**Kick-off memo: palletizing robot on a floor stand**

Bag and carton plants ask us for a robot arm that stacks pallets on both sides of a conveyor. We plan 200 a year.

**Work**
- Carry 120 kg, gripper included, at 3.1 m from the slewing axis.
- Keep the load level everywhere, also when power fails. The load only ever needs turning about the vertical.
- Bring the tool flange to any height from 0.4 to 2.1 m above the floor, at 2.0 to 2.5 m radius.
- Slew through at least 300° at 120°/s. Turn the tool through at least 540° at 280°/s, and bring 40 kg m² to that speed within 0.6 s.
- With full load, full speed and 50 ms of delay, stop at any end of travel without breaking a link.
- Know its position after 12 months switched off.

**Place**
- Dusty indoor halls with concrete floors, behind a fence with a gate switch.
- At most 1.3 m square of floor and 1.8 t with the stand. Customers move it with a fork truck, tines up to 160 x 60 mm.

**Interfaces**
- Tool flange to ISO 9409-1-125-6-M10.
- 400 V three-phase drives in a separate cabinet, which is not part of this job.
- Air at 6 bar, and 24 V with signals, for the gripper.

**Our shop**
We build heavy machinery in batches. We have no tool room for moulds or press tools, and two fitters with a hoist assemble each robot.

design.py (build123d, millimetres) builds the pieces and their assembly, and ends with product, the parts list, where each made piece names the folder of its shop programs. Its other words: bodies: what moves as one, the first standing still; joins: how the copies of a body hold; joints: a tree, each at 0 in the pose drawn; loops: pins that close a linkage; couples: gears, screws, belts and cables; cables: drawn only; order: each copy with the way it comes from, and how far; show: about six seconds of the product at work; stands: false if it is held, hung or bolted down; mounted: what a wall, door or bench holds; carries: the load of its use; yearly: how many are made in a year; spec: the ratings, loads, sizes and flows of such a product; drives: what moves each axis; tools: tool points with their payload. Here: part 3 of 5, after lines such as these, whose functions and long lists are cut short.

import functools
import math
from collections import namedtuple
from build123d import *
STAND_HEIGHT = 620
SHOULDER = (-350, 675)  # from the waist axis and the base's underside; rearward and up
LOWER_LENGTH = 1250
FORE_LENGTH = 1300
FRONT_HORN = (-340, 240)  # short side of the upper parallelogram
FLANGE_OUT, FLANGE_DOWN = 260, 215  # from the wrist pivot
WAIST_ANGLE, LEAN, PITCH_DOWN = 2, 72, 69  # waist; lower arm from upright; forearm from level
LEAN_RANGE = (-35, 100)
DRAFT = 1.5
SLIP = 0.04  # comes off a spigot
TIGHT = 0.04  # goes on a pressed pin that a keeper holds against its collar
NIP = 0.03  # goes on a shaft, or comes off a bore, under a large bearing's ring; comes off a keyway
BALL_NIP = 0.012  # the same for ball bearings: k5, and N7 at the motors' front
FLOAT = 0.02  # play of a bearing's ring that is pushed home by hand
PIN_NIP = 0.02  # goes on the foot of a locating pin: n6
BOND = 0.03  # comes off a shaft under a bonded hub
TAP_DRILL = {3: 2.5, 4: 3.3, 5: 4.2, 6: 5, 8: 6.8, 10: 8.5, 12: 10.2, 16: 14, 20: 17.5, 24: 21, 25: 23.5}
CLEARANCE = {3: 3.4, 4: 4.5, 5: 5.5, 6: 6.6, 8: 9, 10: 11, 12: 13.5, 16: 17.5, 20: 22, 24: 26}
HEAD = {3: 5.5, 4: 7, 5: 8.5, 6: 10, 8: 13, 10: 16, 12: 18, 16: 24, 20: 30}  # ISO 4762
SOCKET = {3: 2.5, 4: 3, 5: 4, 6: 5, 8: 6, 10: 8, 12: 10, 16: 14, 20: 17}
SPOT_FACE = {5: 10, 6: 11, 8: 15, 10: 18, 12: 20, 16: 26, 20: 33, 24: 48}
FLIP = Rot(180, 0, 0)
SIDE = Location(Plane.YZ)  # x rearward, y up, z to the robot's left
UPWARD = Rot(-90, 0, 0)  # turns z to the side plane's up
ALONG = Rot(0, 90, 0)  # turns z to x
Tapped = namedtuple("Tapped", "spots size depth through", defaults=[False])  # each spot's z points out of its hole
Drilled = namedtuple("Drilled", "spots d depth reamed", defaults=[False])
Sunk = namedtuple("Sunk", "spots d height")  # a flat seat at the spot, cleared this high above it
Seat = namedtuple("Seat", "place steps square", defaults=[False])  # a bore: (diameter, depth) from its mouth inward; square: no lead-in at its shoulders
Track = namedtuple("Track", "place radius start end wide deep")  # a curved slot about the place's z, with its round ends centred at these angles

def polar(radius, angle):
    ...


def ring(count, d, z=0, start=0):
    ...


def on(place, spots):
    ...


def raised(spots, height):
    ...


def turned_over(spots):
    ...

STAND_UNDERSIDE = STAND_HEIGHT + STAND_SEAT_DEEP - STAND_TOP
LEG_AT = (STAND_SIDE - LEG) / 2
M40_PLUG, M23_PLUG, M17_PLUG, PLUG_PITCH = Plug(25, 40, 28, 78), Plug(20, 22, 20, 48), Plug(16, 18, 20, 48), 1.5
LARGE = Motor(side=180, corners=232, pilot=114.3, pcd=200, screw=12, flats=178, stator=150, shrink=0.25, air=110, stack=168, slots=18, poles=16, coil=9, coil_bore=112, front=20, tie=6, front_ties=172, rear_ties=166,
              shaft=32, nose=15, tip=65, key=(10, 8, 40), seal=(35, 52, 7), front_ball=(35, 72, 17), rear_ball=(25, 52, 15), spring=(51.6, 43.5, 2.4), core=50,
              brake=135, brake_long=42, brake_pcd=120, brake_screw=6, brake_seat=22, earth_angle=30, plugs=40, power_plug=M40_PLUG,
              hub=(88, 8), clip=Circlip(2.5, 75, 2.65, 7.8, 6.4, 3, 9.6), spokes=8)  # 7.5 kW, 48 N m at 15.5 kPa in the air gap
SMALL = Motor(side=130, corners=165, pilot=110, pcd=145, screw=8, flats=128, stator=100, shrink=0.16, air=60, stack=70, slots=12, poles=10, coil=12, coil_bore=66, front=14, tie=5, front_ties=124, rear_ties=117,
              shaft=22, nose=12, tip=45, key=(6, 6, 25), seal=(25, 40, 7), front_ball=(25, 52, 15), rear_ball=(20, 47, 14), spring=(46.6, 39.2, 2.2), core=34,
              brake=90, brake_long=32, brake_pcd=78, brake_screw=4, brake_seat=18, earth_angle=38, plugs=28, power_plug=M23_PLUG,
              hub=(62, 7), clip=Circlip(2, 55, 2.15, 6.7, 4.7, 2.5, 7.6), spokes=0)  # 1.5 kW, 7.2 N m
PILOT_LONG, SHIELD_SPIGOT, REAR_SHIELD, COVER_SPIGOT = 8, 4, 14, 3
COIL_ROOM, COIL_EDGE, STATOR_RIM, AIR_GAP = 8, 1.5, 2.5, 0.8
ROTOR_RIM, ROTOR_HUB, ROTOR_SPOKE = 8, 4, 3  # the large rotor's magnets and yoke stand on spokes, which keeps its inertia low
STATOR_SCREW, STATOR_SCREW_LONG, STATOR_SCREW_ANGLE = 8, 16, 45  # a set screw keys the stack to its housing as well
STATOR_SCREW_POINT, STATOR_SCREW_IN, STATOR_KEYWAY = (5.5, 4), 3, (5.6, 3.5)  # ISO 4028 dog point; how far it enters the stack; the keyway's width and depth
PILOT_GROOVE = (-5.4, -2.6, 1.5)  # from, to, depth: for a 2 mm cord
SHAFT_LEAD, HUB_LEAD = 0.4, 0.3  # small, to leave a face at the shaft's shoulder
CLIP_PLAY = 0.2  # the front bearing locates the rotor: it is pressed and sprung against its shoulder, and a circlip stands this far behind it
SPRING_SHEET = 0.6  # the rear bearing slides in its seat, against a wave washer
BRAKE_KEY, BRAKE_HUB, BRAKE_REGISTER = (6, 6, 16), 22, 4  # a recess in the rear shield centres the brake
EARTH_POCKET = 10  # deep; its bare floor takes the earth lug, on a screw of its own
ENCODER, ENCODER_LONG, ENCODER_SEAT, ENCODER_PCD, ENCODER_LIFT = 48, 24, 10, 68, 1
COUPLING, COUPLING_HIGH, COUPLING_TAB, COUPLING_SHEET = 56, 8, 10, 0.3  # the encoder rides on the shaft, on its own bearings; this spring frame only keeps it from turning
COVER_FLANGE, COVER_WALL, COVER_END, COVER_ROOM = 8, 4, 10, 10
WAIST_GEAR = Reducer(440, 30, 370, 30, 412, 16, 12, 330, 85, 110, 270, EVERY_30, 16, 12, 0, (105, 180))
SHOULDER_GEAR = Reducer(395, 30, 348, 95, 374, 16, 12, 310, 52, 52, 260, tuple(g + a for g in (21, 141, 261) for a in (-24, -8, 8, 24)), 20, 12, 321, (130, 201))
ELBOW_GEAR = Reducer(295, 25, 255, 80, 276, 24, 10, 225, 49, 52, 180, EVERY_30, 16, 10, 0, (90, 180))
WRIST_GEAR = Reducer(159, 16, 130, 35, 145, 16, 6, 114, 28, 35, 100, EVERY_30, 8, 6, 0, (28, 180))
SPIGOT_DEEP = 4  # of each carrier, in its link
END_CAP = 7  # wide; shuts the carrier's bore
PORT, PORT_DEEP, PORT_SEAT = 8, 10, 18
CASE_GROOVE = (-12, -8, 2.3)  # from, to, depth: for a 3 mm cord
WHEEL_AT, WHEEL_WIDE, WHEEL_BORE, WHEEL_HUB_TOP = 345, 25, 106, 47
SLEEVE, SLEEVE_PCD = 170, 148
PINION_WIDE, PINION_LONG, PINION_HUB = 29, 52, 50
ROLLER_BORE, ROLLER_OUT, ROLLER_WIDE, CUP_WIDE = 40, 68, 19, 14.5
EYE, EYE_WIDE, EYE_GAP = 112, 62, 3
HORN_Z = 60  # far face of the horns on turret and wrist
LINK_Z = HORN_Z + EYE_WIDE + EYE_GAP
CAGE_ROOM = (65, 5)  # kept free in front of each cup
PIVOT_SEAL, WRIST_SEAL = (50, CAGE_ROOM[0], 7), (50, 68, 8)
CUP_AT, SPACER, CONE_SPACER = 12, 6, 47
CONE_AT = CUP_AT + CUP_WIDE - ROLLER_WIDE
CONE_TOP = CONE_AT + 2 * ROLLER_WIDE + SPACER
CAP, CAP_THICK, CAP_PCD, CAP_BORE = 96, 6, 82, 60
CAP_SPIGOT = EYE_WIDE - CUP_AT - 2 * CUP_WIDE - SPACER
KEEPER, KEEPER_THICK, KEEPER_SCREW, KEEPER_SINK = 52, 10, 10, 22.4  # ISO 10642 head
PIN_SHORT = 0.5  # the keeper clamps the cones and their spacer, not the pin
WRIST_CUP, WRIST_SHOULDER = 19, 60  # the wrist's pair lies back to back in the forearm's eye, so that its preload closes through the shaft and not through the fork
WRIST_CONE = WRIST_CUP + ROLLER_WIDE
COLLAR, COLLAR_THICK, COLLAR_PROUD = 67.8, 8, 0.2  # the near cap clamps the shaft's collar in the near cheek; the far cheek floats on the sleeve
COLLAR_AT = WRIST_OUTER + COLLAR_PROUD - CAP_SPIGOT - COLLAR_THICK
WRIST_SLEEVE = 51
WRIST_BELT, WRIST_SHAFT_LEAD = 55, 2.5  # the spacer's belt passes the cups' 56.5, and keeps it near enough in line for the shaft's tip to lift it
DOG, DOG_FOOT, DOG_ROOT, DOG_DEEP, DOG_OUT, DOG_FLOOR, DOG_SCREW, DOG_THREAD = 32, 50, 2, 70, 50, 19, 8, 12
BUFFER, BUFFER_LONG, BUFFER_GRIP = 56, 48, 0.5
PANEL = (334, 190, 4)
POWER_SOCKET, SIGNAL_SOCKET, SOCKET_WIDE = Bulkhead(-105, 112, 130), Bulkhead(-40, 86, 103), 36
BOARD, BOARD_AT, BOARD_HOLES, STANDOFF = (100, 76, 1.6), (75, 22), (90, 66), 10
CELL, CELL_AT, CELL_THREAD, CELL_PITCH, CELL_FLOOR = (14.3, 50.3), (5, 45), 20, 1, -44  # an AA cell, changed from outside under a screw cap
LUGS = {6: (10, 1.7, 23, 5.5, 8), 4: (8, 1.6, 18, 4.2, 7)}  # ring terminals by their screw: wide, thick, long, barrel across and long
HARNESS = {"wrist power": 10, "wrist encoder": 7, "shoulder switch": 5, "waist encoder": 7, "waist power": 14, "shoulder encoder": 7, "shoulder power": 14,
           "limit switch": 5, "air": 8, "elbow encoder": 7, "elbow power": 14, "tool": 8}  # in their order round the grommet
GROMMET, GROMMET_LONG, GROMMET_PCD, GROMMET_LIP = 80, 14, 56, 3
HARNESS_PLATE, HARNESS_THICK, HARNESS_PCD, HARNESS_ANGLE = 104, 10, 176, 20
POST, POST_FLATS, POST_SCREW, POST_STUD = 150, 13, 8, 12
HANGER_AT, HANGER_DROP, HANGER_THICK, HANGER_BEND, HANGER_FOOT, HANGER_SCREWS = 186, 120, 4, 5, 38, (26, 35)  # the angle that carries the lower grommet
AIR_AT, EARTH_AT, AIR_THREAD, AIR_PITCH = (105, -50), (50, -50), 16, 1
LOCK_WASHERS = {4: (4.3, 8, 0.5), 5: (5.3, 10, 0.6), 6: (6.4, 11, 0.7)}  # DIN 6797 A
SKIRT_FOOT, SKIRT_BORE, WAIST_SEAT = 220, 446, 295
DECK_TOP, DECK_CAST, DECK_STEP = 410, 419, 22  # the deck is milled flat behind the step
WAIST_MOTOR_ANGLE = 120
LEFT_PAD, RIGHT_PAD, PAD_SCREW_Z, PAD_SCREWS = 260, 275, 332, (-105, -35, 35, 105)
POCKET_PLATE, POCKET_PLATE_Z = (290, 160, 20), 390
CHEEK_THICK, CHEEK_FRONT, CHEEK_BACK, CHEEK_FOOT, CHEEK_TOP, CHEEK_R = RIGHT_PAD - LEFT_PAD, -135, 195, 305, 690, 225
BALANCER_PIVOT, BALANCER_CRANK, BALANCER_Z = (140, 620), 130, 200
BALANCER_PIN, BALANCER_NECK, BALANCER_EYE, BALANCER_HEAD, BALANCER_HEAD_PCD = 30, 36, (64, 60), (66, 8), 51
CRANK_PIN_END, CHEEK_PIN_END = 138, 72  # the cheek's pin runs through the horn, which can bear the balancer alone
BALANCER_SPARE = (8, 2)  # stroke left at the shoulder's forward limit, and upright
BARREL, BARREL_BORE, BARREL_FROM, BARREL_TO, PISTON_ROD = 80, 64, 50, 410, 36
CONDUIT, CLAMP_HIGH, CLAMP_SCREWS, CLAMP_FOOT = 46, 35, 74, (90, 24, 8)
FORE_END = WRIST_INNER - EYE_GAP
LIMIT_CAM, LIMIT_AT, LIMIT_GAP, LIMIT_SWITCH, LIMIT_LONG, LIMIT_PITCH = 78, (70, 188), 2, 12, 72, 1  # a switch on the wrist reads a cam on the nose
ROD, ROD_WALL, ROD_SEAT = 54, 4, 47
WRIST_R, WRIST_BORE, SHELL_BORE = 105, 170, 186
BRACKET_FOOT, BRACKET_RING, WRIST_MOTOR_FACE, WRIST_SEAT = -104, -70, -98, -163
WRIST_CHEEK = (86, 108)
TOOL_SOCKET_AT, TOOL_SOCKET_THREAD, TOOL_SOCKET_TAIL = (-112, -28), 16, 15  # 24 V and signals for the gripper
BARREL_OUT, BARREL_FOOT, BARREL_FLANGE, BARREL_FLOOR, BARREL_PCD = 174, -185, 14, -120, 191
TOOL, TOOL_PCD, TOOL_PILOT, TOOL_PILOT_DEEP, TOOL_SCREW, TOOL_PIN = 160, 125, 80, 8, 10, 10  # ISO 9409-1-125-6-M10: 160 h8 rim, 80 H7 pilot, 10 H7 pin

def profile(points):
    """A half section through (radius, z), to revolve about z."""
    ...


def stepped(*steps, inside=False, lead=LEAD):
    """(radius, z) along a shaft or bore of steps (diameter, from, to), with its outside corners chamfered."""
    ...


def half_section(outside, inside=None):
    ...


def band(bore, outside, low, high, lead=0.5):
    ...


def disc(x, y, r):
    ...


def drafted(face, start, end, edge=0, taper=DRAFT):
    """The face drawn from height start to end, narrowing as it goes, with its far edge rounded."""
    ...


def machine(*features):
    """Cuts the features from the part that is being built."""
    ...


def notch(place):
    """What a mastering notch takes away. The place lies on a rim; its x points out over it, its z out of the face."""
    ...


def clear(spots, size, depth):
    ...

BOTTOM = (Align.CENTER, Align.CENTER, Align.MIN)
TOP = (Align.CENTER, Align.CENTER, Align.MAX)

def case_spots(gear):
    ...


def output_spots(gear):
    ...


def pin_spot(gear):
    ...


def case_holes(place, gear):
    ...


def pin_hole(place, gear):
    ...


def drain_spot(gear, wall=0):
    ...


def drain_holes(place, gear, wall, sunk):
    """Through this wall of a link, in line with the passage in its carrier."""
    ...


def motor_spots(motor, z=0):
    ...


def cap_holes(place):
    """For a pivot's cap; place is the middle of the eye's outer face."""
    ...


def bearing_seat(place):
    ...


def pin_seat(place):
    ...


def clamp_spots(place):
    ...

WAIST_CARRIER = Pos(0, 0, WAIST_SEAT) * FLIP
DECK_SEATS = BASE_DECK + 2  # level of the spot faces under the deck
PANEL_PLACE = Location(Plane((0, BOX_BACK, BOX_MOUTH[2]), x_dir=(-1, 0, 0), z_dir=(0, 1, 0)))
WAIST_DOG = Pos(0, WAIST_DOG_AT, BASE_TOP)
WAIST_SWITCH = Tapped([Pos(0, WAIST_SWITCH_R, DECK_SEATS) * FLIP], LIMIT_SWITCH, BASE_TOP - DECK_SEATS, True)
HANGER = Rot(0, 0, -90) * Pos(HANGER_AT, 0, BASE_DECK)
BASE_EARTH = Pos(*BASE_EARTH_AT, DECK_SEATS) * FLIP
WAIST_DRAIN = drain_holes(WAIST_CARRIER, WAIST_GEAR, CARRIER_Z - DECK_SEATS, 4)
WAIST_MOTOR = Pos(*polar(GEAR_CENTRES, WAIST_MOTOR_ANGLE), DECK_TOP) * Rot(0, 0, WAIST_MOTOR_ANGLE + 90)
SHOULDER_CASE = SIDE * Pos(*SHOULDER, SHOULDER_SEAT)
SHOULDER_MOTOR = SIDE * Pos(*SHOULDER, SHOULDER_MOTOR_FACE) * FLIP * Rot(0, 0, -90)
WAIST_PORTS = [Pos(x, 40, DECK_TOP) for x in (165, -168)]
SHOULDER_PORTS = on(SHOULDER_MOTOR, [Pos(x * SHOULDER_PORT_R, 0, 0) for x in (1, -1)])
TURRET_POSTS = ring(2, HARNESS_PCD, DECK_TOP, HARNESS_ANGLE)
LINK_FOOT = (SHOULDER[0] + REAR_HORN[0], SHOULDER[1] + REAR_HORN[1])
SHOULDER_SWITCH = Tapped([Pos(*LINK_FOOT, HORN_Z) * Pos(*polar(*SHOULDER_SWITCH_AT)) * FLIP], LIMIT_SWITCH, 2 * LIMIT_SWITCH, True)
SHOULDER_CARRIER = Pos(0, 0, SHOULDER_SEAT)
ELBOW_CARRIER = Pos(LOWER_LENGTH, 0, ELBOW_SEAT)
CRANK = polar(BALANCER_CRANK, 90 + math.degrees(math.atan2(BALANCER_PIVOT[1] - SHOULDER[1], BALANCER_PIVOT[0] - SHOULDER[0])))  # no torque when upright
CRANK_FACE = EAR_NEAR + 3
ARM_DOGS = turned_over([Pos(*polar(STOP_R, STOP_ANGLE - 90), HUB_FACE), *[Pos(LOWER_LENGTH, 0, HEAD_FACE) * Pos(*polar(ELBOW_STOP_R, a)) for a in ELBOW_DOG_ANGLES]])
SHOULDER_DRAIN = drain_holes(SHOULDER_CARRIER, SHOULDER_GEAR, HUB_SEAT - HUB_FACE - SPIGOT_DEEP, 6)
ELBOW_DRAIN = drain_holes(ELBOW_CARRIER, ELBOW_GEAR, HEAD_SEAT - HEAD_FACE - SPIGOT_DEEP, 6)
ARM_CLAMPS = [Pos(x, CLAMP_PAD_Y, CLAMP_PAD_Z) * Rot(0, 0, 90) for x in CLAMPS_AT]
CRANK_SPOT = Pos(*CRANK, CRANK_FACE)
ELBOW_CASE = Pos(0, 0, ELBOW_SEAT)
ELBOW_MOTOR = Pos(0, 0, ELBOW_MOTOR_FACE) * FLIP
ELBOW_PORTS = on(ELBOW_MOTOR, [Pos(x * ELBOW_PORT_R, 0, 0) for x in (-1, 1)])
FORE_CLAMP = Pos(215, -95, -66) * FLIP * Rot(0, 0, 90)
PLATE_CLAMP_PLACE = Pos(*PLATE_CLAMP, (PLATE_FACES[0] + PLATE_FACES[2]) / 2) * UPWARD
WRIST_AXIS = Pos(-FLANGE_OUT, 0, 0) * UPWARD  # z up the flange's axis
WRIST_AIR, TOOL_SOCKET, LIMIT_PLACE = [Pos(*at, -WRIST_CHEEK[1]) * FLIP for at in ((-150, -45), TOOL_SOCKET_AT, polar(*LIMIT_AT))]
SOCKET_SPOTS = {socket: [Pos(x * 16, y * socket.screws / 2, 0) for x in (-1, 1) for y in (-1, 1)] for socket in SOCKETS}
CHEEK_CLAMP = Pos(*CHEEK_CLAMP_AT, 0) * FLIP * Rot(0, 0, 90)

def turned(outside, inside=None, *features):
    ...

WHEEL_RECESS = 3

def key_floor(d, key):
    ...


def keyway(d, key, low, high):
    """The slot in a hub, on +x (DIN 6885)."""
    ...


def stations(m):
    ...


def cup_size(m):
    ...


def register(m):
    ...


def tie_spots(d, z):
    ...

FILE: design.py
def front_tie_spots(m):
    return turned_over(tie_spots(m.front_ties, m.tie + 1))


def brake_spots(m, z):
    return ring(3, m.brake_pcd, z, 60)


def earth_pocket(m):
    """Under the brake, from the leads' hole to the earth screw."""
    return Track(Pos(0, 0, stations(m).brake), m.brake_pcd / 2, 0, m.earth_angle, LUGS[m.brake_screw][0] + 2, EARTH_POCKET)


def lug_spot(m):
    """The earth lug points at the leads' hole."""
    return Pos(*polar(m.brake_pcd / 2, m.earth_angle), stations(m).brake - EARTH_POCKET) * Rot(0, 0, m.earth_angle / 2 - 90)


def lead_bore(m):
    return m.brake_screw + 4


def lead_hole(m, z, depth):
    return Drilled([Pos(m.brake_pcd / 2, 0, z)], lead_bore(m), depth)


def stator_screw_spot(m, radius):
    return Rot(0, 0, STATOR_SCREW_ANGLE) * Pos(radius, 0, stations(m).stack + m.stack / 2) * ALONG


def end_screw(m):
    return KEEPER_SCREW if m is LARGE else 6


def key_places(m):
    """Each key's seat on the shaft: its z is the way out of the keyway."""
    out = Rot(0, 90, 0)
    return [Pos(key_floor(m.shaft, m.key), 0, 4 + m.key[2] / 2 - m.tip) * out, Pos(key_floor(m.brake_seat, BRAKE_KEY), 0, stations(m).brake + 2 + BRAKE_HUB / 2) * out]


def clip_groove(m):
    """From and to; its outer wall backs the circlip."""
    wall = m.front + SHIELD_SPIGOT + CLIP_PLAY + m.clip.thick
    return wall - m.clip.groove_wide, wall


def front_shield_sizes(m):
    spigot = m.front + SHIELD_SPIGOT
    top = spigot + m.hub[1]
    outside = stepped((m.pilot - SLIP, -PILOT_LONG, 0), (m.corners, 0, m.front), (m.stator - 2 * STATOR_RIM - SLIP, m.front, spigot), (m.hub[0], spigot, top))
    inside = stepped((m.seal[1], -PILOT_LONG, stations(m).front_ball), (m.front_ball[1] - BALL_NIP, stations(m).front_ball, top), inside=True)
    holes = [Sunk(front_tie_spots(m), SPOT_FACE[m.tie], m.tie + 1), clear(front_tie_spots(m), m.tie, m.front), clear(turned_over(motor_spots(m)), m.screw, m.front)]
    return outside, inside, holes


def front_shield(m):
    outside, inside, holes = front_shield_sizes(m)
    with BuildPart() as shield:
        revolve(half_section(outside, inside), Axis.Z)
        Box(m.side, m.side, 4 * m.front, mode=Mode.INTERSECT)
        revolve(band(m.pilot - SLIP - 2 * PILOT_GROOVE[2], m.corners, *PILOT_GROOVE[:2], lead=0), Axis.Z, mode=Mode.SUBTRACT)
        revolve(band(m.seal[1], m.clip.groove, *clip_groove(m), lead=0), Axis.Z, mode=Mode.SUBTRACT)
        machine(*holes)
    return shield.part


def housing_outline(m):
    """An octagon, with three cooling grooves in each of its square flats."""
    half, corner = m.flats / 2, m.flats / 2 * math.tan(math.radians(22.5))
    side = [(half, -corner)] + [(half - deep, k * corner / 2 + y) for k in (-1, 0, 1) for deep, y in ((0, -3), (2.5, -2), (2.5, 2), (0, 3))] + [(half, corner)]
    return [(x * c - y * s, x * s + y * c) for c, s in ((1, 0), (0, 1), (-1, 0), (0, -1)) for x, y in side]


def housing_sizes(m):
    at = stations(m)
    inside = stepped((m.stator - 2 * STATOR_RIM, m.front, at.stack), (m.stator - m.shrink, at.stack, at.back), inside=True, lead=0.5)
    key = Tapped([stator_screw_spot(m, m.flats / 2)], STATOR_SCREW, (m.flats - m.stator) / 2 + 1, True)
    return inside, Tapped(turned_over(tie_spots(m.front_ties, m.front)), m.tie, 16), Tapped(tie_spots(m.rear_ties, at.back), m.tie, 16), key


def housing(m):
    inside, *holes = housing_sizes(m)
    with BuildPart() as tube:
        with BuildSketch(Plane.XY.offset(m.front)):
            Polygon(*housing_outline(m), align=None)
        extrude(amount=stations(m).back - m.front)
        revolve(half_section(inside), Axis.Z, mode=Mode.SUBTRACT)
        machine(*holes)
    return tube.part


def rear_shield_sizes(m):
    at = stations(m)
    seat, rim = at.rear_ball + m.rear_ball[2] + m.spring[2], at.brake + BRAKE_REGISTER
    outside = stepped((m.stator - m.shrink - SLIP, at.rear_ball, at.back), (m.flats, at.back, at.cover), (register(m) - SLIP, at.cover, rim))
    inside = stepped((m.rear_ball[1] + FLOAT, at.rear_ball, seat), (m.rear_ball[1] - 10, seat, at.brake), (m.brake, at.brake, rim), inside=True)
    through = at.brake - at.rear_ball
    return outside, inside, [clear(tie_spots(m.rear_ties, at.cover), m.tie, REAR_SHIELD), Tapped(brake_spots(m, at.brake), m.brake_screw, through, True),
                             Tapped([lug_spot(m)], m.brake_screw, through - EARTH_POCKET, True), lead_hole(m, at.brake - EARTH_POCKET, through - EARTH_POCKET)]


def rear_shield(m):
    outside, inside, holes = rear_shield_sizes(m)
    return turned(outside, inside, earth_pocket(m), *holes)


def plugs(m):
    return m.power_plug, M17_PLUG


def plug_spots(m):
    return [Pos(x * m.plugs, 0, stations(m).top) for x in (1, -1)]


def cover_outside(m):
    at = stations(m)
    with BuildPart() as cover:
        add(drafted(disc(0, 0, m.flats / 2), at.cover, at.cover + COVER_FLANGE))
        add(drafted(disc(0, 0, cup_size(m) / 2), at.cover + COVER_FLANGE, at.top, 6))
    return cover.part


def cover_room(m, beyond=0):
    at = stations(m)
    return drafted(disc(0, 0, cup_size(m) / 2 - COVER_WALL + beyond * math.tan(math.radians(DRAFT))), at.cover - beyond, at.top - COVER_END, 4)


def cover_sizes(m):
    at = stations(m)
    return Seat(Pos(0, 0, at.cover) * FLIP, [(register(m), COVER_SPIGOT + BRAKE_REGISTER + 0.5)]), clear(turned_over(tie_spots(m.rear_ties, at.cover)), m.tie, COVER_FLANGE)


def plug_holes(m):
    return [Tapped([spot], plug.thread, COVER_END, True) for spot, plug in zip(plug_spots(m), plugs(m))]


def cover(m):
    with BuildPart() as cup:
        add(cover_outside(m))
        add(cover_room(m), mode=Mode.SUBTRACT)
        machine(*cover_sizes(m), *plug_holes(m))
    return cup.part


def shaft_steps(m):
    at = stations(m)
    rotor_end, brake_end = at.stack + m.stack + 2, at.brake + BRAKE_HUB + 3
    return [(m.shaft, -m.tip, -m.nose), (m.front_ball[0] + BALL_NIP, -m.nose, m.front + SHIELD_SPIGOT), (m.front_ball[0] + 7, m.front + SHIELD_SPIGOT, at.stack - 6), (m.core + 8, at.stack - 6, at.stack),
            (m.core - BOND, at.stack, rotor_end), (m.rear_ball[0] + 6, rotor_end, at.rear_ball), (m.rear_ball[0] + BALL_NIP, at.rear_ball, at.brake + 2), (m.brake_seat - BOND, at.brake + 2, brake_end),
            (ENCODER_SEAT - BOND, brake_end, at.encoder + ENCODER_LONG - 8)]


def shaft_end_hole(m):
    return Tapped([Pos(0, 0, -m.tip) * FLIP], end_screw(m), 2 * end_screw(m) + 3)


def shaft(m):
    with BuildPart() as rotor:
        revolve(half_section(stepped(*shaft_steps(m), lead=SHAFT_LEAD)), Axis.Z)
        for place, key in zip(key_places(m), (m.key, BRAKE_KEY)):
            with BuildSketch(place):
                SlotOverall(key[2], key[0] - NIP)
            extrude(amount=key[1], mode=Mode.SUBTRACT)
        machine(shaft_end_hole(m))
    return rotor.part


def make_large_front_shield():
    return front_shield(LARGE)


def make_small_front_shield():
    return front_shield(SMALL)


def make_large_motor_housing():
    return housing(LARGE)


def make_small_motor_housing():
    return housing(SMALL)


def make_large_rear_shield():
    return rear_shield(LARGE)


def make_small_rear_shield():
    return rear_shield(SMALL)


def make_large_motor_cover():
    return cover(LARGE)


def make_small_motor_cover():
    return cover(SMALL)


def make_large_motor_shaft():
    return shaft(LARGE)


def make_small_motor_shaft():
    return shaft(SMALL)


# ================================================================ pivots: z = 0 is the far face of the eye that holds the bearings
PIN_STEPS = [(ROLLER_BORE + TIGHT, PIN_SHORT - EYE_GAP - EYE_WIDE, -EYE_GAP), (PIVOT_SEAL[0], -EYE_GAP, CONE_AT), (ROLLER_BORE + NIP, CONE_AT, CONE_TOP - PIN_SHORT)]
PIN_HOLES = Tapped([Pos(0, 0, PIN_STEPS[0][1]) * FLIP, Pos(0, 0, PIN_STEPS[-1][2])], KEEPER_SCREW, 23)
WRIST_SHAFT_STEPS = [(ROLLER_BORE - FLOAT, PIN_SHORT - WRIST_CONE - WRIST_SLEEVE, WRIST_CONE), (WRIST_SEAL[0] - SLIP, WRIST_CONE, COLLAR_AT), (COLLAR, COLLAR_AT, COLLAR_AT + COLLAR_THICK)]
WRIST_SHAFT_OUTSIDE = stepped(*WRIST_SHAFT_STEPS, lead=WRIST_SHAFT_LEAD)[:2] + stepped(*WRIST_SHAFT_STEPS, lead=0.5)[2:]
WRIST_SHAFT_HOLES = PIN_HOLES._replace(spots=[Pos(0, 0, WRIST_SHAFT_STEPS[0][1]) * FLIP, Pos(0, 0, WRIST_SHAFT_STEPS[-1][2])])  # for the keeper, and for a puller
WRIST_SLEEVE_STEPS = [(WRIST_SEAL[0] - SLIP, 0, WRIST_SLEEVE)], [(ROLLER_BORE + FLOAT, 0, WRIST_SLEEVE)]  # outside and inside
WRIST_SPACER_OUTSIDE = stepped((CONE_SPACER, -WRIST_CUP, 5 - WRIST_CUP), (WRIST_BELT, 5 - WRIST_CUP, WRIST_CUP - 5), (CONE_SPACER, WRIST_CUP - 5, WRIST_CUP), lead=0.5)
WRIST_SPACER_INSIDE = stepped((ROLLER_BORE + 0.2, -WRIST_CUP, WRIST_CUP), inside=True)
SINK_DEEP = (KEEPER_SINK - CLEARANCE[KEEPER_SCREW]) / 2
KEEPER_OUTSIDE = stepped((KEEPER, 0, KEEPER_THICK), lead=0.5)
KEEPER_INSIDE = [(CLEARANCE[KEEPER_SCREW] / 2, 0), (CLEARANCE[KEEPER_SCREW] / 2, KEEPER_THICK - SINK_DEEP), (KEEPER_SINK / 2, KEEPER_THICK)]
SPACER_OUTSIDE = stepped((ROLLER_OUT - 0.2, 0, SPACER), lead=0.5)
SPACER_INSIDE = stepped((ROLLER_OUT - 10, 0, SPACER), inside=True, lead=0.5)
CONE_SPACER_OUTSIDE = stepped((CONE_SPACER, 0, SPACER), lead=0.5)
CONE_SPACER_INSIDE = stepped((ROLLER_BORE + 0.2, 0, SPACER), inside=True, lead=0.5)
CAP_OUTSIDE = stepped((ROLLER_OUT - NIP - SLIP, -CAP_SPIGOT, 0), (CAP, 0, CAP_THICK), lead=0.5)
CAP_RECESS = [CAGE_ROOM, (CAP_BORE, CAP_SPIGOT + 0.5)]
CAP_SPOTS = ring(4, CAP_PCD, CAP_THICK, 45)
DOG_OUTSIDE = stepped((DOG_FOOT - SLIP, -DOG_DEEP, 0), (DOG, 0, DOG_OUT))
DOG_INSIDE = stepped((CLEARANCE[DOG_SCREW], -DOG_DEEP, DOG_FLOOR), (SPOT_FACE[DOG_SCREW], DOG_FLOOR, DOG_OUT), inside=True, lead=0)
BALANCER_PIN_SPOTS = ring(2, BALANCER_HEAD_PCD, BALANCER_HEAD[1])
ROD_EYE_OUTSIDE = stepped((EYE, 0, EYE_WIDE), lead=2)
ROD_EYE_TOP = Pos(0, 0, EYE_WIDE)
ROD_SOCKET = Sunk([Pos(ROD_SEAT, 0, EYE_WIDE / 2) * Rot(0, 90, 0)], ROD + 0.3, EYE / 2)


def make_pivot_pin():
    return turned(stepped(*PIN_STEPS), None, PIN_HOLES)


def make_wrist_shaft():
    return turned(WRIST_SHAFT_OUTSIDE, None, WRIST_SHAFT_HOLES)


def make_wrist_sleeve():
    return turned(stepped(*WRIST_SLEEVE_STEPS[0]), stepped(*WRIST_SLEEVE_STEPS[1], inside=True))


def make_wrist_spacer():
    return turned(WRIST_SPACER_OUTSIDE, WRIST_SPACER_INSIDE)  # comes out through a seated cup, to be faced for 0.03 of preload


def make_keeper():
    return turned(KEEPER_OUTSIDE, KEEPER_INSIDE)


def make_bearing_spacer():
    return turned(SPACER_OUTSIDE, SPACER_INSIDE)


def make_cone_spacer():
    return turned(CONE_SPACER_OUTSIDE, CONE_SPACER_INSIDE)  # faced at assembly to give its pair 0.03 of preload


def make_pivot_cap():
    return turned(CAP_OUTSIDE, None, *[Sunk([Pos(0, 0, deep - CAP_SPIGOT) * FLIP], d, deep) for d, deep in CAP_RECESS], clear(CAP_SPOTS, 5, CAP_THICK))


def make_stop_dog():
    with BuildPart() as dog:
        revolve(half_section(DOG_OUTSIDE, DOG_INSIDE), Axis.Z)
        fillet(dog.edges().filter_by(GeomType.CIRCLE).sort_by_distance((DOG / 2, 0, 0))[0], DOG_ROOT)
    return dog.part


def balancer_pin_steps(face, end):
    """For a pin whose head and tip lie at these distances from the arm's middle plane."""
    shoulder = BALANCER_Z + BALANCER_EYE[1] / 2 + 1 - face
    return [(BALANCER_PIN - SLIP, end - face, shoulder), (BALANCER_NECK - SLIP, shoulder, 0), (BALANCER_HEAD[0], 0, BALANCER_HEAD[1])]


def make_crank_pin():
    return turned(stepped(*balancer_pin_steps(CRANK_FACE, CRANK_PIN_END)), None, clear(BALANCER_PIN_SPOTS, 6, BALANCER_HEAD[1]))


def make_cheek_pin():
    return turned(stepped(*balancer_pin_steps(RIGHT_PAD, CHEEK_PIN_END)), None, clear(BALANCER_PIN_SPOTS, 6, BALANCER_HEAD[1]))


def make_rod_tube():
    with BuildPart() as tube:
        Cylinder(ROD / 2, FORE_LENGTH - 2 * ROD_SEAT)
        Cylinder(ROD / 2 - ROD_WALL, FORE_LENGTH - 2 * ROD_SEAT, mode=Mode.SUBTRACT)
    return tube.part


def make_rod_pin_eye():
    return turned(ROD_EYE_OUTSIDE, None, pin_seat(ROD_EYE_TOP), ROD_SOCKET)


def make_rod_bearing_eye():
    return turned(ROD_EYE_OUTSIDE, None, bearing_seat(ROD_EYE_TOP), cap_holes(ROD_EYE_TOP), ROD_SOCKET)


# ================================================================ wrist barrel and tool flange: z up the flange's axis, 0 level with the pivot
WRIST_CASE = Pos(0, 0, WRIST_SEAT) * FLIP
BARREL_OUTSIDE = stepped((BARREL_OUT, BARREL_FOOT, BRACKET_FOOT - BARREL_FLANGE), (2 * WRIST_R, BRACKET_FOOT - BARREL_FLANGE, BRACKET_FOOT), (WRIST_BORE - SLIP, BRACKET_FOOT, WRIST_MOTOR_FACE), lead=1.5)
BARREL_INSIDE = stepped((WRIST_GEAR.outside + 2, BARREL_FOOT, WRIST_SEAT), (WRIST_GEAR.body, WRIST_SEAT, BARREL_FLOOR), (SMALL.pilot, BARREL_FLOOR, WRIST_MOTOR_FACE), inside=True)
BARREL_SCREW_SPOTS = turned_over(ring(8, BARREL_PCD, BRACKET_FOOT - BARREL_FLANGE, 22.5))
BARREL_PORTS = [Rot(0, 0, a) * Pos(BARREL_OUT / 2 - 1, 0, BARREL_FLOOR - 7) * Rot(0, 90, 0) for a in (0, 90)]
BARREL_FROM_BELOW = [case_holes(WRIST_CASE, WRIST_GEAR), clear(BARREL_SCREW_SPOTS, 8, BARREL_FLANGE)]
BARREL_FROM_ABOVE = [Tapped(motor_spots(SMALL, WRIST_MOTOR_FACE), SMALL.screw, 19)]
TOOL_SEAT = WRIST_SEAT - WRIST_GEAR.face
TOOL_FACE = Pos(0, 0, -FLANGE_DOWN) * FLIP
TOOL_SCREW_SPOTS = raised(on(WRIST_CASE, output_spots(WRIST_GEAR)), FLANGE_DOWN + TOOL_SEAT - 9)
TOOL_OUTSIDE = stepped((TOOL, -FLANGE_DOWN, TOOL_SEAT + SPIGOT_DEEP), lead=1.5)

TOOL_SEATS = [Seat(TOOL_FACE, [(TOOL_PILOT, TOOL_PILOT_DEEP)]), Seat(Pos(0, 0, TOOL_SEAT + SPIGOT_DEEP), [(WRIST_GEAR.carrier, SPIGOT_DEEP)])]
TOOL_FROM_BELOW = [Sunk(TOOL_SCREW_SPOTS, SPOT_FACE[8], 9), clear(TOOL_SCREW_SPOTS, 8, FLANGE_DOWN + TOOL_SEAT - 9), Tapped(on(TOOL_FACE, ring(6, TOOL_PCD)), TOOL_SCREW, 16),
                   Drilled(on(TOOL_FACE, ring(1, TOOL_PCD, 0, 30)), TOOL_PIN, 12, True)]
TOOL_FROM_ABOVE = [pin_hole(WRIST_CASE, WRIST_GEAR)]
WRIST_DRAIN = drain_holes(WRIST_CASE, WRIST_GEAR, PORT_DEEP, FLANGE_DOWN + TOOL_SEAT - TOOL_PILOT_DEEP - PORT_DEEP)  # its plug lies below the pilot's floor
BARREL_NOTCH, TOOL_NOTCH = on(Rot(0, 0, 90), [Pos(BARREL_OUT / 2, 0, BARREL_FOOT) * FLIP, Pos(TOOL / 2, 0, TOOL_SEAT + SPIGOT_DEEP)])


def barrel_port_holes(port):
    return [Sunk([port], 12, 2), Tapped([port], PORT, PORT_DEEP), Drilled([port], TAP_DRILL[PORT], (BARREL_OUT - WRIST_GEAR.body) / 2)]


def make_wrist_barrel():
    with BuildPart() as barrel:
        revolve(half_section(BARREL_OUTSIDE, BARREL_INSIDE), Axis.Z)
        add(notch(BARREL_NOTCH), mode=Mode.SUBTRACT)
        machine(*BARREL_FROM_BELOW, *BARREL_FROM_ABOVE, *[hole for port in BARREL_PORTS for hole in barrel_port_holes(port)])
    return barrel.part


def make_tool_flange():
    with BuildPart() as flange:
        revolve(half_section(TOOL_OUTSIDE), Axis.Z)
        add(notch(TOOL_NOTCH), mode=Mode.SUBTRACT)
        machine(*TOOL_SEATS, *TOOL_FROM_BELOW, *TOOL_FROM_ABOVE, *WRIST_DRAIN)
    return flange.part


# ================================================================ bought: fasteners and seals
def hex_socket(size, top, deep):
    return Solid.extrude(Face(Wire.make_polygon([(*polar(SOCKET[size] / math.sqrt(3), a), top) for a in range(0, 360, 60)])), (0, 0, -deep))


@functools.cache
def cap_screw(size, length):
    with BuildPart() as screw:  # ISO 4762
        revolve(half_section([(size / 2 - 0.5, -length), (size / 2, 0.5 - length), (size / 2, 0), (HEAD[size] / 2, 0), (HEAD[size] / 2, 0.9 * size), (HEAD[size] / 2 - 0.1 * size, size)]), Axis.Z)
        add(hex_socket(size, size, 0.55 * size), mode=Mode.SUBTRACT)
    return screw.part


def make_keeper_screw():
    size = KEEPER_SCREW
    with BuildPart() as screw:  # ISO 10642
        revolve(half_section([(size / 2 - 0.5, -30), (size / 2, -29.5), (size / 2, (size - KEEPER_SINK) / 2), (KEEPER_SINK / 2, 0)]), Axis.Z)
        add(hex_socket(8, 0, 4), mode=Mode.SUBTRACT)
    return screw.part


def make_stator_screw():
    d, long = STATOR_SCREW_POINT
    with BuildPart() as screw:  # ISO 4028
        revolve(half_section(stepped((d, 0, long), (STATOR_SCREW, long, STATOR_SCREW_LONG), lead=0.4)), Axis.Z)
        add(hex_socket(5, STATOR_SCREW_LONG, 5), mode=Mode.SUBTRACT)
    return screw.part


def hexagon(across, low, high):
    with BuildPart() as nut:
        with BuildSketch(Plane.XY.offset(low)):
            RegularPolygon(across / 2, 6, major_radius=False)
        extrude(amount=high - low)
        revolve(half_section([(across * 0.58, low), (across * 0.58, high - across * 0.05), (across * 0.49, high)]), Axis.Z, mode=Mode.INTERSECT)
    return nut.part


def hex_headed(across, high, *steps):
    """A hexagon on z = 0 with round steps (diameter, from, to)."""
    with BuildPart() as fitting:
        add(hexagon(across, 0, high))
        for d, low, top in steps:
            revolve(half_section(stepped((d, low, top), lead=0.4)), Axis.Z)
    return fitting.part


def ring_part(bore, outside, low, high, lead=0.5):
    with BuildPart() as piece:
        revolve(band(bore, outside, low, high, lead), Axis.Z)
    return piece.part


def dowel(d, length):
    return turned(stepped((d, 0, length), lead=d / 10))


def diamond_pin(d, length, foot):
    """Round at its foot; above, it locates along y only."""
    with BuildPart() as pin:
        add(turned(stepped((d + PIN_NIP, 0, foot), (d - PIN_NIP, foot, length), lead=d / 10)))
        with BuildSketch(Plane.XY.offset(foot)):
            Circle(d)
            Polygon((0.45 * d, 0), (0, 0.72 * d), (-0.45 * d, 0), (0, -0.72 * d), align=None, mode=Mode.SUBTRACT)
        extrude(amount=length, mode=Mode.SUBTRACT)
    return pin.part


def carrier_pin(gear):
    return diamond_pin(gear.pin, 3 * gear.pin, 1.5 * gear.pin)


def wave_washer(m):
    outside, bore, high = m.spring
    wave = (high - SPRING_SHEET) / 2
    inner, outer = [Edge.make_spline([(*polar(d / 2, a), wave + wave * math.cos(math.radians(3 * a))) for a in range(0, 360, 10)], periodic=True) for d in (bore, outside)]
    with BuildPart() as washer:
        extrude(Face.make_surface_from_curves(inner, outer), amount=SPRING_SHEET, dir=(0, 0, 1))
    return washer.part


def end_cap(gear):
    return turned(stepped((gear.bore, -END_CAP, 0), lead=0.5), None, Sunk([Pos(0, 0, -1.5) * FLIP], gear.bore - 4, END_CAP))


def parallel_key(key):
    with BuildPart() as piece:
        with BuildSketch():
            SlotOverall(key[2], key[0])
        extrude(amount=key[1])
    return piece.part


def o_ring(bore, cord):
    with BuildPart() as piece:
        Torus((bore + cord) / 2, cord / 2)
    return piece.part


def lip_seal(bore, outside, wide):
    r, room = bore / 2, (outside - bore) / 2
    shell = [(0.93, 0), (1, 0.1), (1, 0.9), (0.93, 1), (0.76, 1), (0.72, 0.95), (0.72, 0.28)]
    lip = [(0.3, 0.28), (0.25, 0.42), (0.3, 0.56), (0.36, 0.88), (0.3, 0.95), (0.23, 0.95), (0, 0.72), (0.205, 0.28), (0.22, 0)]
    with BuildPart() as seal:
        revolve(profile([(r + a * room, b * wide) for a, b in shell] + [(r + a * wide, b * wide) for a, b in lip]), Axis.Z)
    return seal.part


def standoff(flats, long, size, stud, tapped):
    with BuildPart() as post:
        add(hex_headed(flats, long, (size, -stud, 1)))
        machine(Tapped([Pos(0, 0, long)], size, tapped, True))
    return post.part


def circlip(clip):
    outer = clip.groove / 2
    reach, across = outer - clip.lug + clip.hole, clip.gap / 2 + clip.hole  # a plier hole from the middle of the ring, and of the gap
    turn = math.degrees(math.asin(across / reach))
    with BuildPart() as piece:
        with BuildSketch():
            Circle(outer)
            with Locations((0, -0.2 * clip.back)):
                Circle(outer - 0.8 * clip.back, mode=Mode.SUBTRACT)
            with Locations([Rot(0, 0, side * turn) * Pos(-side * clip.gap / 4, -outer) for side in (-1, 1)]):
                Rectangle(2 * clip.hole + clip.gap / 2, 2 * clip.lug)
            Circle(outer, mode=Mode.INTERSECT)
            Rectangle(clip.gap, 2 * outer, align=(Align.CENTER, Align.MAX), mode=Mode.SUBTRACT)
            with Locations([polar(reach, side * turn - 90) for side in (-1, 1)]):
                Circle(clip.hole / 2, mode=Mode.SUBTRACT)
        extrude(amount=clip.thick)
    return piece.part


def make_air_union():
    with BuildPart() as union:
        add(hex_headed(19, 8, (AIR_THREAD, -WRIST_CHEEK[1] + WRIST_CHEEK[0] - 4, 1), (14, 7, 22)))
        Cylinder(3, 60, mode=Mode.SUBTRACT)
    return union.part


def nut(size, across, high):
    with BuildPart() as piece:
        add(hexagon(across, 0, high))
        Cylinder(size / 2, 3 * high, mode=Mode.SUBTRACT)
    return piece.part


def make_tool_socket():
    with BuildPart() as socket:
        revolve(half_section(stepped((TOOL_SOCKET_THREAD, -TOOL_SOCKET_TAIL, 0), (20, 0, 4), lead=0.4)), Axis.Z)
        revolve(band(8.4, 12, -5, 4, 0), Axis.Z, mode=Mode.SUBTRACT)
        with Locations(ring(7, 5.5, 4) + [Pos(0, 0, 4)]):
            Cylinder(0.45, 8, align=TOP, mode=Mode.SUBTRACT)
    return socket.part


def make_limit_switch():
    return turned(stepped((LIMIT_SWITCH, 0, LIMIT_LONG), lead=0.5))


CELL_NECK = (3, 11)


def make_cell_holder():
    outside = stepped((CELL_THREAD - 2, CELL_FLOOR - 4, -8), (CELL_THREAD, -8, 0), (CELL_THREAD + 6, 0, CELL_NECK[0]), (CELL_THREAD, *CELL_NECK), lead=0.4)
    return turned(outside, None, Sunk([Pos(0, 0, CELL_FLOOR)], CELL[0] + 0.7, CELL_NECK[1] - CELL_FLOOR))


def make_cell_cap():
    low, high = CELL_NECK
    with BuildPart() as cap:
        revolve(half_section(stepped((CELL_THREAD + 5, low, high + 4))), Axis.Z)
        machine(Sunk([Pos(0, 0, low)], CELL_THREAD, high + 1 - low))
        revolve(half_section(stepped((6, CELL_FLOOR + CELL[1], high + 2), lead=0.4)), Axis.Z)
    return cap.part


def make_cell():
    return turned(stepped((CELL[0], 0, CELL[1] - 1.2), (5.1, CELL[1] - 1.2, CELL[1]), lead=0.4))


def lock_washer(size):
    bore, outside, thick = LOCK_WASHERS[size]
    with BuildPart() as washer:
        with BuildSketch():
            Circle(outside / 2)
            Circle(bore / 2, mode=Mode.SUBTRACT)
            with PolarLocations(outside / 2, 8):
                Rectangle(2.2, 1.8, mode=Mode.SUBTRACT)
        extrude(amount=thick)
    return washer.part


def earth_lug(size):
    wide, thick, long, barrel, crimp = LUGS[size]
    with BuildPart() as lug:
        with BuildSketch():
            Circle(wide / 2)
            Rectangle(long - wide / 2 - crimp + 1, barrel, align=(Align.MIN, Align.CENTER))
            Circle(size / 2 + 0.2, mode=Mode.SUBTRACT)
        extrude(amount=thick)
        with Locations(Pos(long - wide / 2, 0, barrel / 2 + 0.1) * ALONG):
            Cylinder(barrel / 2, crimp, align=TOP)
            Cylinder(barrel / 2 - 0.8, crimp - 2, align=TOP, mode=Mode.SUBTRACT)
    return lug.part


HARNESS_SPOTS = dict(zip(HARNESS, ring(len(HARNESS), GROMMET_PCD)))


def grommet(hole, long, spots):
    """Parts and grips the cables where they start to twist or flex; z = 0 is the underside of its lip."""
    with BuildPart() as piece:
        revolve(half_section(stepped((hole + 2, -long, 0), (hole + 10, 0, GROMMET_LIP), lead=1)), Axis.Z)
        for name, spot in spots.items():
            with Locations(spot):
                Cylinder(HARNESS[name] / 2, 2 * long, mode=Mode.SUBTRACT)
    return piece.part


def make_buffer():
    return ring_part(DOG - BUFFER_GRIP, BUFFER, 0, BUFFER_LONG, 2)


def make_conduit_clamp():
    with BuildPart() as clamp:
        Box(*CLAMP_FOOT, align=BOTTOM)
        with BuildSketch(Plane.XZ):
            with Locations((0, CLAMP_HIGH)):
                Circle(CONDUIT / 2 + 6)
            with Locations((0, CLAMP_HIGH / 2)):
                Rectangle(40, CLAMP_HIGH)
            with Locations((0, CLAMP_HIGH)):
                Circle(CONDUIT / 2 + 0.5, mode=Mode.SUBTRACT)
        extrude(amount=CLAMP_FOOT[1] / 2 - 2, both=True)
        machine(clear(clamp_spots(Pos(0, 0, CLAMP_FOOT[2])), 6, CLAMP_FOOT[2]))
    return clamp.part


def bulkhead_socket(size):
    with BuildPart() as socket:
        with BuildSketch():
            RectangleRounded(45, size.screws + 12, 5)
        extrude(amount=4)
        with BuildSketch():
            RectangleRounded(43, size.cut + 7, 5)
        extrude(amount=28)
        with BuildSketch(Plane.XY.offset(28)):
            RectangleRounded(SOCKET_WIDE - 2, size.cut - 6, 3)
        extrude(amount=-14, mode=Mode.SUBTRACT)
        Box(SOCKET_WIDE - 2, size.cut - 6, 26, align=TOP)
        with Locations((0, 0, 14)):
            with GridLocations(14, size.cut / 10, 2, 8):
                Cylinder(1.25, 10, align=BOTTOM)
        machine(clear(raised(SOCKET_SPOTS[size], 4), 4, 4))
    return socket.part


def angled_socket(plug):
    with BuildPart() as socket:
        revolve(half_section(stepped((plug.thread, -COVER_END, 0), (plug.body + 4, 0, plug.high + plug.body / 2 + 3), lead=1)), Axis.Z)
        with Locations(Pos(0, 0, plug.high) * UPWARD):
            Cylinder(plug.body / 2, plug.long, align=BOTTOM)
            with Locations((0, 0, 0.4 * plug.long)):
                Cylinder(plug.body / 2 + 2.5, plug.long / 3, align=BOTTOM)  # the plug's coupling nut
    return socket.part


# ================================================================ bought: bearings
def ball_race(size):
    return size[0] + 0.32 * (size[1] - size[0])


def ball_row(size, play=0):
    return band(ball_race(size) - 1, size[1] - 0.34 * (size[1] - size[0]) + 2 * play, 0.3 * size[2] - play, 0.7 * size[2] + play, 0)


def ball_inner(size):
    with BuildPart() as inner:
        revolve(band(size[0], ball_race(size), 0, size[2], 0.8), Axis.Z)
        revolve(ball_row(size), Axis.Z)
    return inner.part


def ball_outer(size):
    with BuildPart() as outer:
        revolve(band(ball_race(size) + 0.1, size[1], 0, size[2], 0.8), Axis.Z)
        revolve(ball_row(size, 0.05), Axis.Z, mode=Mode.SUBTRACT)
        for z in (-1, size[2] - 0.8):  # the shields lie below the rings' faces
            revolve(band(size[0], size[1] - 0.26 * (size[1] - size[0]), z, z + 1.8, 0), Axis.Z, mode=Mode.SUBTRACT)
    return outer.part


ROLLER_COUNT, RACE_ANGLE, ROLLER_LEAN, ROLLER_APEX, ROLLER_REACH = 22, 13.856, 12.358, -114.304, 126.157  # of a 32008


def make_roller_cup():
    slope = math.tan(math.radians(RACE_ANGLE))
    return turned(stepped((ROLLER_OUT, 0, CUP_WIDE), lead=0.6), [(0.04 + (z - ROLLER_APEX) * slope, z) for z in (0, CUP_WIDE)])


def make_roller_cone():
    half = math.radians(RACE_ANGLE - ROLLER_LEAN)
    slope, long = math.tan(math.radians(ROLLER_LEAN) - half), 0.66 * ROLLER_WIDE
    low, high = 0.13 * ROLLER_WIDE, 0.81 * ROLLER_WIDE
    small, large = [(z - ROLLER_APEX) * slope + 0.3 for z in (low, high)]
    with BuildPart() as cone:
        revolve(half_section([(small + 0.8, 0), (small + 0.8, low), (small, low), (large, high), (large + 2.3, high), (large + 2.3, ROLLER_WIDE)], stepped((ROLLER_BORE, 0, ROLLER_WIDE), inside=True)), Axis.Z)
        with Locations([Rot(0, 0, 360 * k / ROLLER_COUNT) * Pos(0, 0, ROLLER_APEX) * Rot(0, ROLLER_LEAN, 0) * Pos(0, 0, ROLLER_REACH) for k in range(ROLLER_COUNT)]):
            Cone((ROLLER_REACH - long / 2) * math.tan(half), (ROLLER_REACH + long / 2) * math.tan(half), long)
    return cone.part


# ================================================================ bought: the motors' active parts
def stator_stack(m):
    with BuildPart() as stack:
        revolve(band(m.air, m.stator, stations(m).stack, stations(m).stack + m.stack), Axis.Z)
        with PolarLocations(m.air / 2, m.slots):
            Box(4, 2.5, 4 * m.stack + 200, mode=Mode.SUBTRACT)  # slot mouths
        with Locations(stator_screw_spot(m, m.stator / 2)):
            Box(m.stack, STATOR_KEYWAY[0], 2 * STATOR_KEYWAY[1], mode=Mode.SUBTRACT)
    return stack.part


def stator_windings(m):
    with BuildPart() as windings:
        for low in (stations(m).stack - m.coil, stations(m).stack + m.stack):
            revolve(band(m.coil_bore, m.stator - 2 * STATOR_RIM - 2, low, low + m.coil, COIL_EDGE), Axis.Z)
    return windings.part


def magnet_rotor(m):
    with BuildPart() as rotor:
        revolve(band(m.core, m.air - 2 * AIR_GAP, stations(m).stack, stations(m).stack + m.stack, 0.8), Axis.Z)
        with PolarLocations(m.air / 2, m.poles):
            Box(8, 2, 4 * m.stack + 200, mode=Mode.SUBTRACT)  # between the magnets
        if m.spokes:
            with BuildSketch(Plane.XY.offset(stations(m).stack)):
                Circle(m.air / 2 - AIR_GAP - ROTOR_RIM)
                Circle(m.core / 2 + ROTOR_HUB, mode=Mode.SUBTRACT)
                with PolarLocations(m.air / 4, m.spokes, 180 / m.poles):
                    Rectangle(m.air / 2, ROTOR_SPOKE, mode=Mode.SUBTRACT)
            extrude(amount=m.stack, mode=Mode.SUBTRACT)
    return rotor.part


def encoder_spots(z):
    return ring(2, ENCODER_PCD, z, 90)


def encoder_holes(m):
    return Tapped(encoder_spots(stations(m).encoder), 3, 8)


def brake_body(m):
    at, rub = stations(m), m.brake_pcd - 2 * m.brake_screw - 4
    with BuildPart() as brake:
        revolve(band(m.brake_seat + 17, m.brake - SLIP, at.brake, at.encoder), Axis.Z)
        revolve(band(m.brake_seat, rub + 1, at.brake + 5, at.brake + 12, 0), Axis.Z, mode=Mode.SUBTRACT)  # between flange and armature
        machine(clear(brake_spots(m, at.encoder), m.brake_screw, m.brake_long), lead_hole(m, at.encoder, m.brake_long), encoder_holes(m))
    return brake.part


def brake_disc(m):
    at, hub, rub = stations(m), m.brake_seat + 16, m.brake_pcd - 2 * m.brake_screw - 4
    with BuildPart() as rotor:
        revolve(half_section(stepped((hub, at.brake + 2, at.brake + 5.1), (rub, at.brake + 5.1, at.brake + 11.9), (hub, at.brake + 11.9, at.brake + 2 + BRAKE_HUB), lead=0.5),
                             stepped((m.brake_seat, at.brake + 2, at.brake + 2 + BRAKE_HUB), inside=True)), Axis.Z)
        add(keyway(m.brake_seat, BRAKE_KEY, at.brake, at.encoder), mode=Mode.SUBTRACT)
    return rotor.part


def make_encoder_body():
    with BuildPart() as encoder:
        Cylinder(ENCODER / 2, ENCODER_LONG, align=BOTTOM)
        Cylinder(8.1, ENCODER_LONG - 6, align=BOTTOM, mode=Mode.SUBTRACT)
    return encoder.part


def make_encoder_coupling():
    """Four upright leaves: two carry the encoder and two stand on the brake, so that it gives 0.3 any way but does not turn."""
    low, inside = ENCODER_LIFT - COUPLING_SHEET, COUPLING - 2 * COUPLING_SHEET
    with BuildPart() as coupling:
        with BuildSketch(Plane.XY.offset(low)):
            RectangleRounded(COUPLING, COUPLING, 4)
            RectangleRounded(inside, inside, 4 - COUPLING_SHEET, mode=Mode.SUBTRACT)
        extrude(amount=COUPLING_HIGH)
        for turn, outer, inner, z, high in ((0, COUPLING, ENCODER / 2, low, COUPLING_SHEET), (90, COUPLING, inside, 0, low), (90, ENCODER_PCD + 8, inside, 0, COUPLING_SHEET)):  # tabs, legs and feet
            with BuildSketch(Plane.XY.offset(z)):
                Rectangle(outer, COUPLING_TAB, rotation=turn)
                Rectangle(inner, inner, mode=Mode.SUBTRACT)
            extrude(amount=high)
        machine(clear(encoder_spots(COUPLING_SHEET), 3, COUPLING_SHEET))
    return coupling.part


# ================================================================ bought: reducers. z = 0 is the case's seat, the output faces up
def reducer_case(gear):
    with BuildPart() as case:
        nose = min(gear.body, gear.pcd - HEAD[gear.screw] - 3)
        outside = stepped((gear.body - SLIP, -gear.back, 0), (gear.outside, 0, gear.flange), (nose, gear.flange, gear.face - SPIGOT_DEEP - 2), lead=1)
        revolve(half_section(outside, stepped((gear.carrier + 0.2, -gear.back, gear.face - SPIGOT_DEEP - 2), inside=True)), Axis.Z)
        revolve(band(gear.body - 2 * CASE_GROOVE[2], gear.outside, *CASE_GROOVE[:2], lead=0), Axis.Z, mode=Mode.SUBTRACT)
        revolve(band(gear.carrier - 9, gear.carrier + 8, -gear.back / 2, gear.flange / 2, 0), Axis.Z, mode=Mode.SUBTRACT)  # track of the pins and main bearings
        machine(clear(raised(case_spots(gear), gear.flange), gear.screw, gear.flange))
    return case.part


def carrier_holes(gear):
    return Tapped(output_spots(gear), gear.out_screw, 2 * gear.out_screw + 3)


def reducer_carrier(gear):
    outside = stepped((gear.carrier, 2 - gear.back, 0.1 - gear.back / 2), (gear.carrier + 7.8, 0.1 - gear.back / 2, gear.flange / 2 - 0.1), (gear.carrier - SLIP, gear.flange / 2 - 0.1, gear.face), lead=0.8)
    bore = [(SLEEVE - 29, 2 - gear.back, 0), (gear.bore, 0, gear.face)] if gear is WAIST_GEAR else [(gear.bore, 2 - gear.back, gear.face)]
    return turned(outside, stepped(*bore, inside=True), carrier_holes(gear), Drilled([pin_spot(gear)], gear.pin, 1.5 * gear.pin + 2), Drilled([drain_spot(gear)], TAP_DRILL[PORT], gear.face + gear.back))


def input_seat(m):
    return -m.tip - 6 - end_screw(m)


def input_gear(gear, m, reach):
    """On the motor's shaft, in the motor's coordinates."""
    bore = [(SPOT_FACE[end_screw(m)], -reach, input_seat(m)), (CLEARANCE[end_screw(m)], input_seat(m), -m.tip - 2), (m.shaft, -m.tip - 2, -m.nose)]
    with BuildPart() as sleeve:
        revolve(half_section(stepped((gear.bore - 1, -reach, -m.nose)), stepped(*bore, inside=True, lead=HUB_LEAD)), Axis.Z)
        add(keyway(m.shaft, m.key, -m.tip - 2, 0), mode=Mode.SUBTRACT)
    return sleeve.part


SLEEVE_TOP = WAIST_SEAT - WHEEL_AT - WHEEL_RECESS
SLEEVE_HOLES = Tapped(turned_over(ring(6, SLEEVE_PCD, SLEEVE_TOP)), 8, 20, True)


def make_waist_sleeve():
    return turned(stepped((SLEEVE, SLEEVE_TOP, SLEEVE_TOP + 20), (SLEEVE - 30, SLEEVE_TOP + 20, -0.5)), stepped((WHEEL_BORE, SLEEVE_TOP, -0.5), inside=True), SLEEVE_HOLES)


# ================================================================ bought: gas balancer. x runs from the lower arm's pin to the cheek's
def balancer_length(lean):
    x, y = polar(BALANCER_CRANK, math.degrees(math.atan2(CRANK[1], CRANK[0])) + 90 + lean)
    return math.hypot(BALANCER_PIVOT[0] - SHOULDER[0] - x, BALANCER_PIVOT[1] - SHOULDER[1] - y)


PISTON_AT, PISTON = 230, 30


def make_balancer_barrel():
    nearest, farthest = balancer_length(LEAN_RANGE[1]) - PISTON_AT - PISTON - BALANCER_SPARE[0], balancer_length(0) - PISTON_AT + BALANCER_SPARE[1]
    with BuildPart() as barrel:
        add(turned(stepped((44, 20, BARREL_FROM), (BARREL, BARREL_FROM, BARREL_TO - 26), (BARREL + 6, BARREL_TO - 26, BARREL_TO), lead=3)).moved(ALONG))
        add(turned(stepped((BARREL_BORE - 8, BARREL_FROM + 16, nearest), (BARREL_BORE, nearest, farthest), (PISTON_ROD + 0.1, farthest, BARREL_TO), lead=0)).moved(ALONG), mode=Mode.SUBTRACT)
        Cylinder(BALANCER_EYE[0] / 2, BALANCER_EYE[1])
        Cylinder(BALANCER_PIN / 2 + 0.01, BALANCER_EYE[1], mode=Mode.SUBTRACT)
    return barrel.part


def make_balancer_rod():
    with BuildPart() as rod:
        add(turned(stepped((BARREL_BORE - 0.1, -PISTON_AT - PISTON, -PISTON_AT), (PISTON_ROD, -PISTON_AT, -20))).moved(ALONG))
        Cylinder(BALANCER_EYE[0] / 2, BALANCER_EYE[1])
        Cylinder(BALANCER_PIN / 2 + 0.01, BALANCER_EYE[1], mode=Mode.SUBTRACT)
    return rod.part


BASE = Pos(0, 0, STAND_HEIGHT)
TURRET = BASE * Rot(0, 0, WAIST_ANGLE)
ARM_PLANE = TURRET * SIDE
LOWER = ARM_PLANE * Pos(*SHOULDER) * Rot(0, 0, 90 + LEAN)
PLATE = ARM_PLANE * Pos(*SHOULDER) * Pos(*polar(LOWER_LENGTH, 90 + LEAN))
FORE = PLATE * Rot(0, 0, 180 + PITCH_DOWN)
WRIST = PLATE * Pos(*polar(FORE_LENGTH, 180 + PITCH_DOWN))
LINK = ARM_PLANE * Pos(*LINK_FOOT) * Rot(0, 0, 90 + LEAN)
FRONT_ROD = PLATE * Pos(*FRONT_HORN) * Rot(0, 0, 180 + PITCH_DOWN)
TOOL_AXIS = WRIST * WRIST_AXIS
CRANK_AT = (Pos(*SHOULDER) * Rot(0, 0, 90 + LEAN) * Pos(*CRANK)).position
BALANCER = ARM_PLANE * Pos(CRANK_AT.X, CRANK_AT.Y, BALANCER_Z) * Rot(0, 0, math.degrees(math.atan2(BALANCER_PIVOT[1] - CRANK_AT.Y, BALANCER_PIVOT[0] - CRANK_AT.X)))
BALANCER_ROD = BALANCER * Pos(balancer_length(LEAN), 0, 0)

QUARTERS = [Rot(0, 0, a) for a in range(0, 360, 90)]
CORNERS = [q * Pos(LEG_AT, LEG_AT, 0) for q in QUARTERS]
UNDER_STAND = Pos(0, 0, STAND_UNDERSIDE) * FLIP
REAR_PANEL = BASE * PANEL_PLACE
EARTH_LUGS = [REAR_PANEL * Pos(*EARTH_AT) * Rot(0, 180, 0), BASE * BASE_EARTH * Rot(0, 0, -60)]
CELL_PLACE = REAR_PANEL * Pos(*CELL_AT, PANEL[2])
POSTS = on(TURRET, TURRET_POSTS)
GROMMETS = [BASE * HANGER * Pos(-HANGER_THICK, 0, -HANGER_DROP) * Rot(0, -90, 0) * Rot(0, 0, HARNESS_ANGLE + 90), TURRET * Pos(0, 0, DECK_TOP + POST + HARNESS_THICK) * Rot(0, 0, HARNESS_ANGLE)]
SWITCH_NUTS = [WRIST * LIMIT_PLACE, *on(BASE, WAIST_SWITCH.spots), *on(ARM_PLANE, SHOULDER_SWITCH.spots)]
SWITCHES = [seat * Pos(0, 0, LIMIT_GAP - cam) for seat, cam in zip(SWITCH_NUTS, (WRIST_CHEEK[1] - FORE_END, SKIRT_FOOT - DECK_SEATS, LINK_Z - HORN_Z))]
BOARD_PLACE = REAR_PANEL * Pos(*BOARD_AT, -STANDOFF) * Rot(0, 180, 0)
CHEEK = ARM_PLANE * Pos(0, 0, LEFT_PAD)
POCKETS = [ARM_PLANE * Pos(0, POCKET_PLATE_Z, 0) * turn * Pos(0, 0, RIGHT_PAD) for turn in (Pos(), Rot(0, 180, 0))]
CENTRE_GEAR = TURRET * Rot(0, 0, WAIST_MOTOR_ANGLE)
PINION = TURRET * WAIST_MOTOR * Pos(0, 0, -LARGE.nose - PINION_LONG)
CRANK_PIN, CHEEK_PIN = LOWER * CRANK_SPOT, CHEEK * Pos(*BALANCER_PIVOT, CHEEK_THICK)
ROD_EYES = [FRONT_ROD * Pos(0, 0, LINK_Z), FRONT_ROD * Pos(FORE_LENGTH, 0, LINK_Z) * Rot(0, 0, 180)]
CLAMPS = [CHEEK * CHEEK_CLAMP, *on(LOWER, ARM_CLAMPS), PLATE * PLATE_CLAMP_PLACE, FORE * FORE_CLAMP]
CLAMP_COPIES = ["Conduit clamp-1", *[f"Conduit guide-{k + 1}" for k in range(len(CLAMPS) - 2)], "Conduit clamp-2"]
CLAMP_BODIES = ["turret", *["lower arm"] * len(ARM_CLAMPS), "elbow plate", "forearm"]
DOGS = [BASE * WAIST_DOG, *on(LOWER, ARM_DOGS)]
BUFFER_COPIES = ["Waist buffer-1", "Arm buffer-1", "Arm buffer-2", "Arm buffer-3"]
PORTS = [on(TURRET, WAIST_PORTS), on(TURRET, SHOULDER_PORTS), on(FORE, ELBOW_PORTS), on(TOOL_AXIS, BARREL_PORTS)]
DRAINS = [place * holes[0].spots[0] for place, holes in ((BASE, WAIST_DRAIN), (LOWER, SHOULDER_DRAIN), (LOWER, ELBOW_DRAIN), (TOOL_AXIS, WRIST_DRAIN))]

Drive = namedtuple("Drive", "name motor place gear case carrier holder output housing")
DRIVES = [Drive("Waist", LARGE, TURRET * WAIST_MOTOR, WAIST_GEAR, TURRET * WAIST_CARRIER, BASE * WAIST_CARRIER, "turret", "base", "Turret-1"),
          Drive("Shoulder", LARGE, TURRET * SHOULDER_MOTOR, SHOULDER_GEAR, TURRET * SHOULDER_CASE, LOWER * SHOULDER_CARRIER, "turret", "lower arm", "Turret-1"),
          Drive("Elbow", LARGE, FORE * ELBOW_MOTOR, ELBOW_GEAR, FORE * ELBOW_CASE, LOWER * ELBOW_CARRIER, "forearm", "lower arm", "Forearm-1"),
          Drive("Wrist", SMALL, TOOL_AXIS * Pos(0, 0, WRIST_MOTOR_FACE), WRIST_GEAR, TOOL_AXIS * WRIST_CASE, TOOL_AXIS * WRIST_CASE, "wrist", "flange", "Wrist barrel-1")]
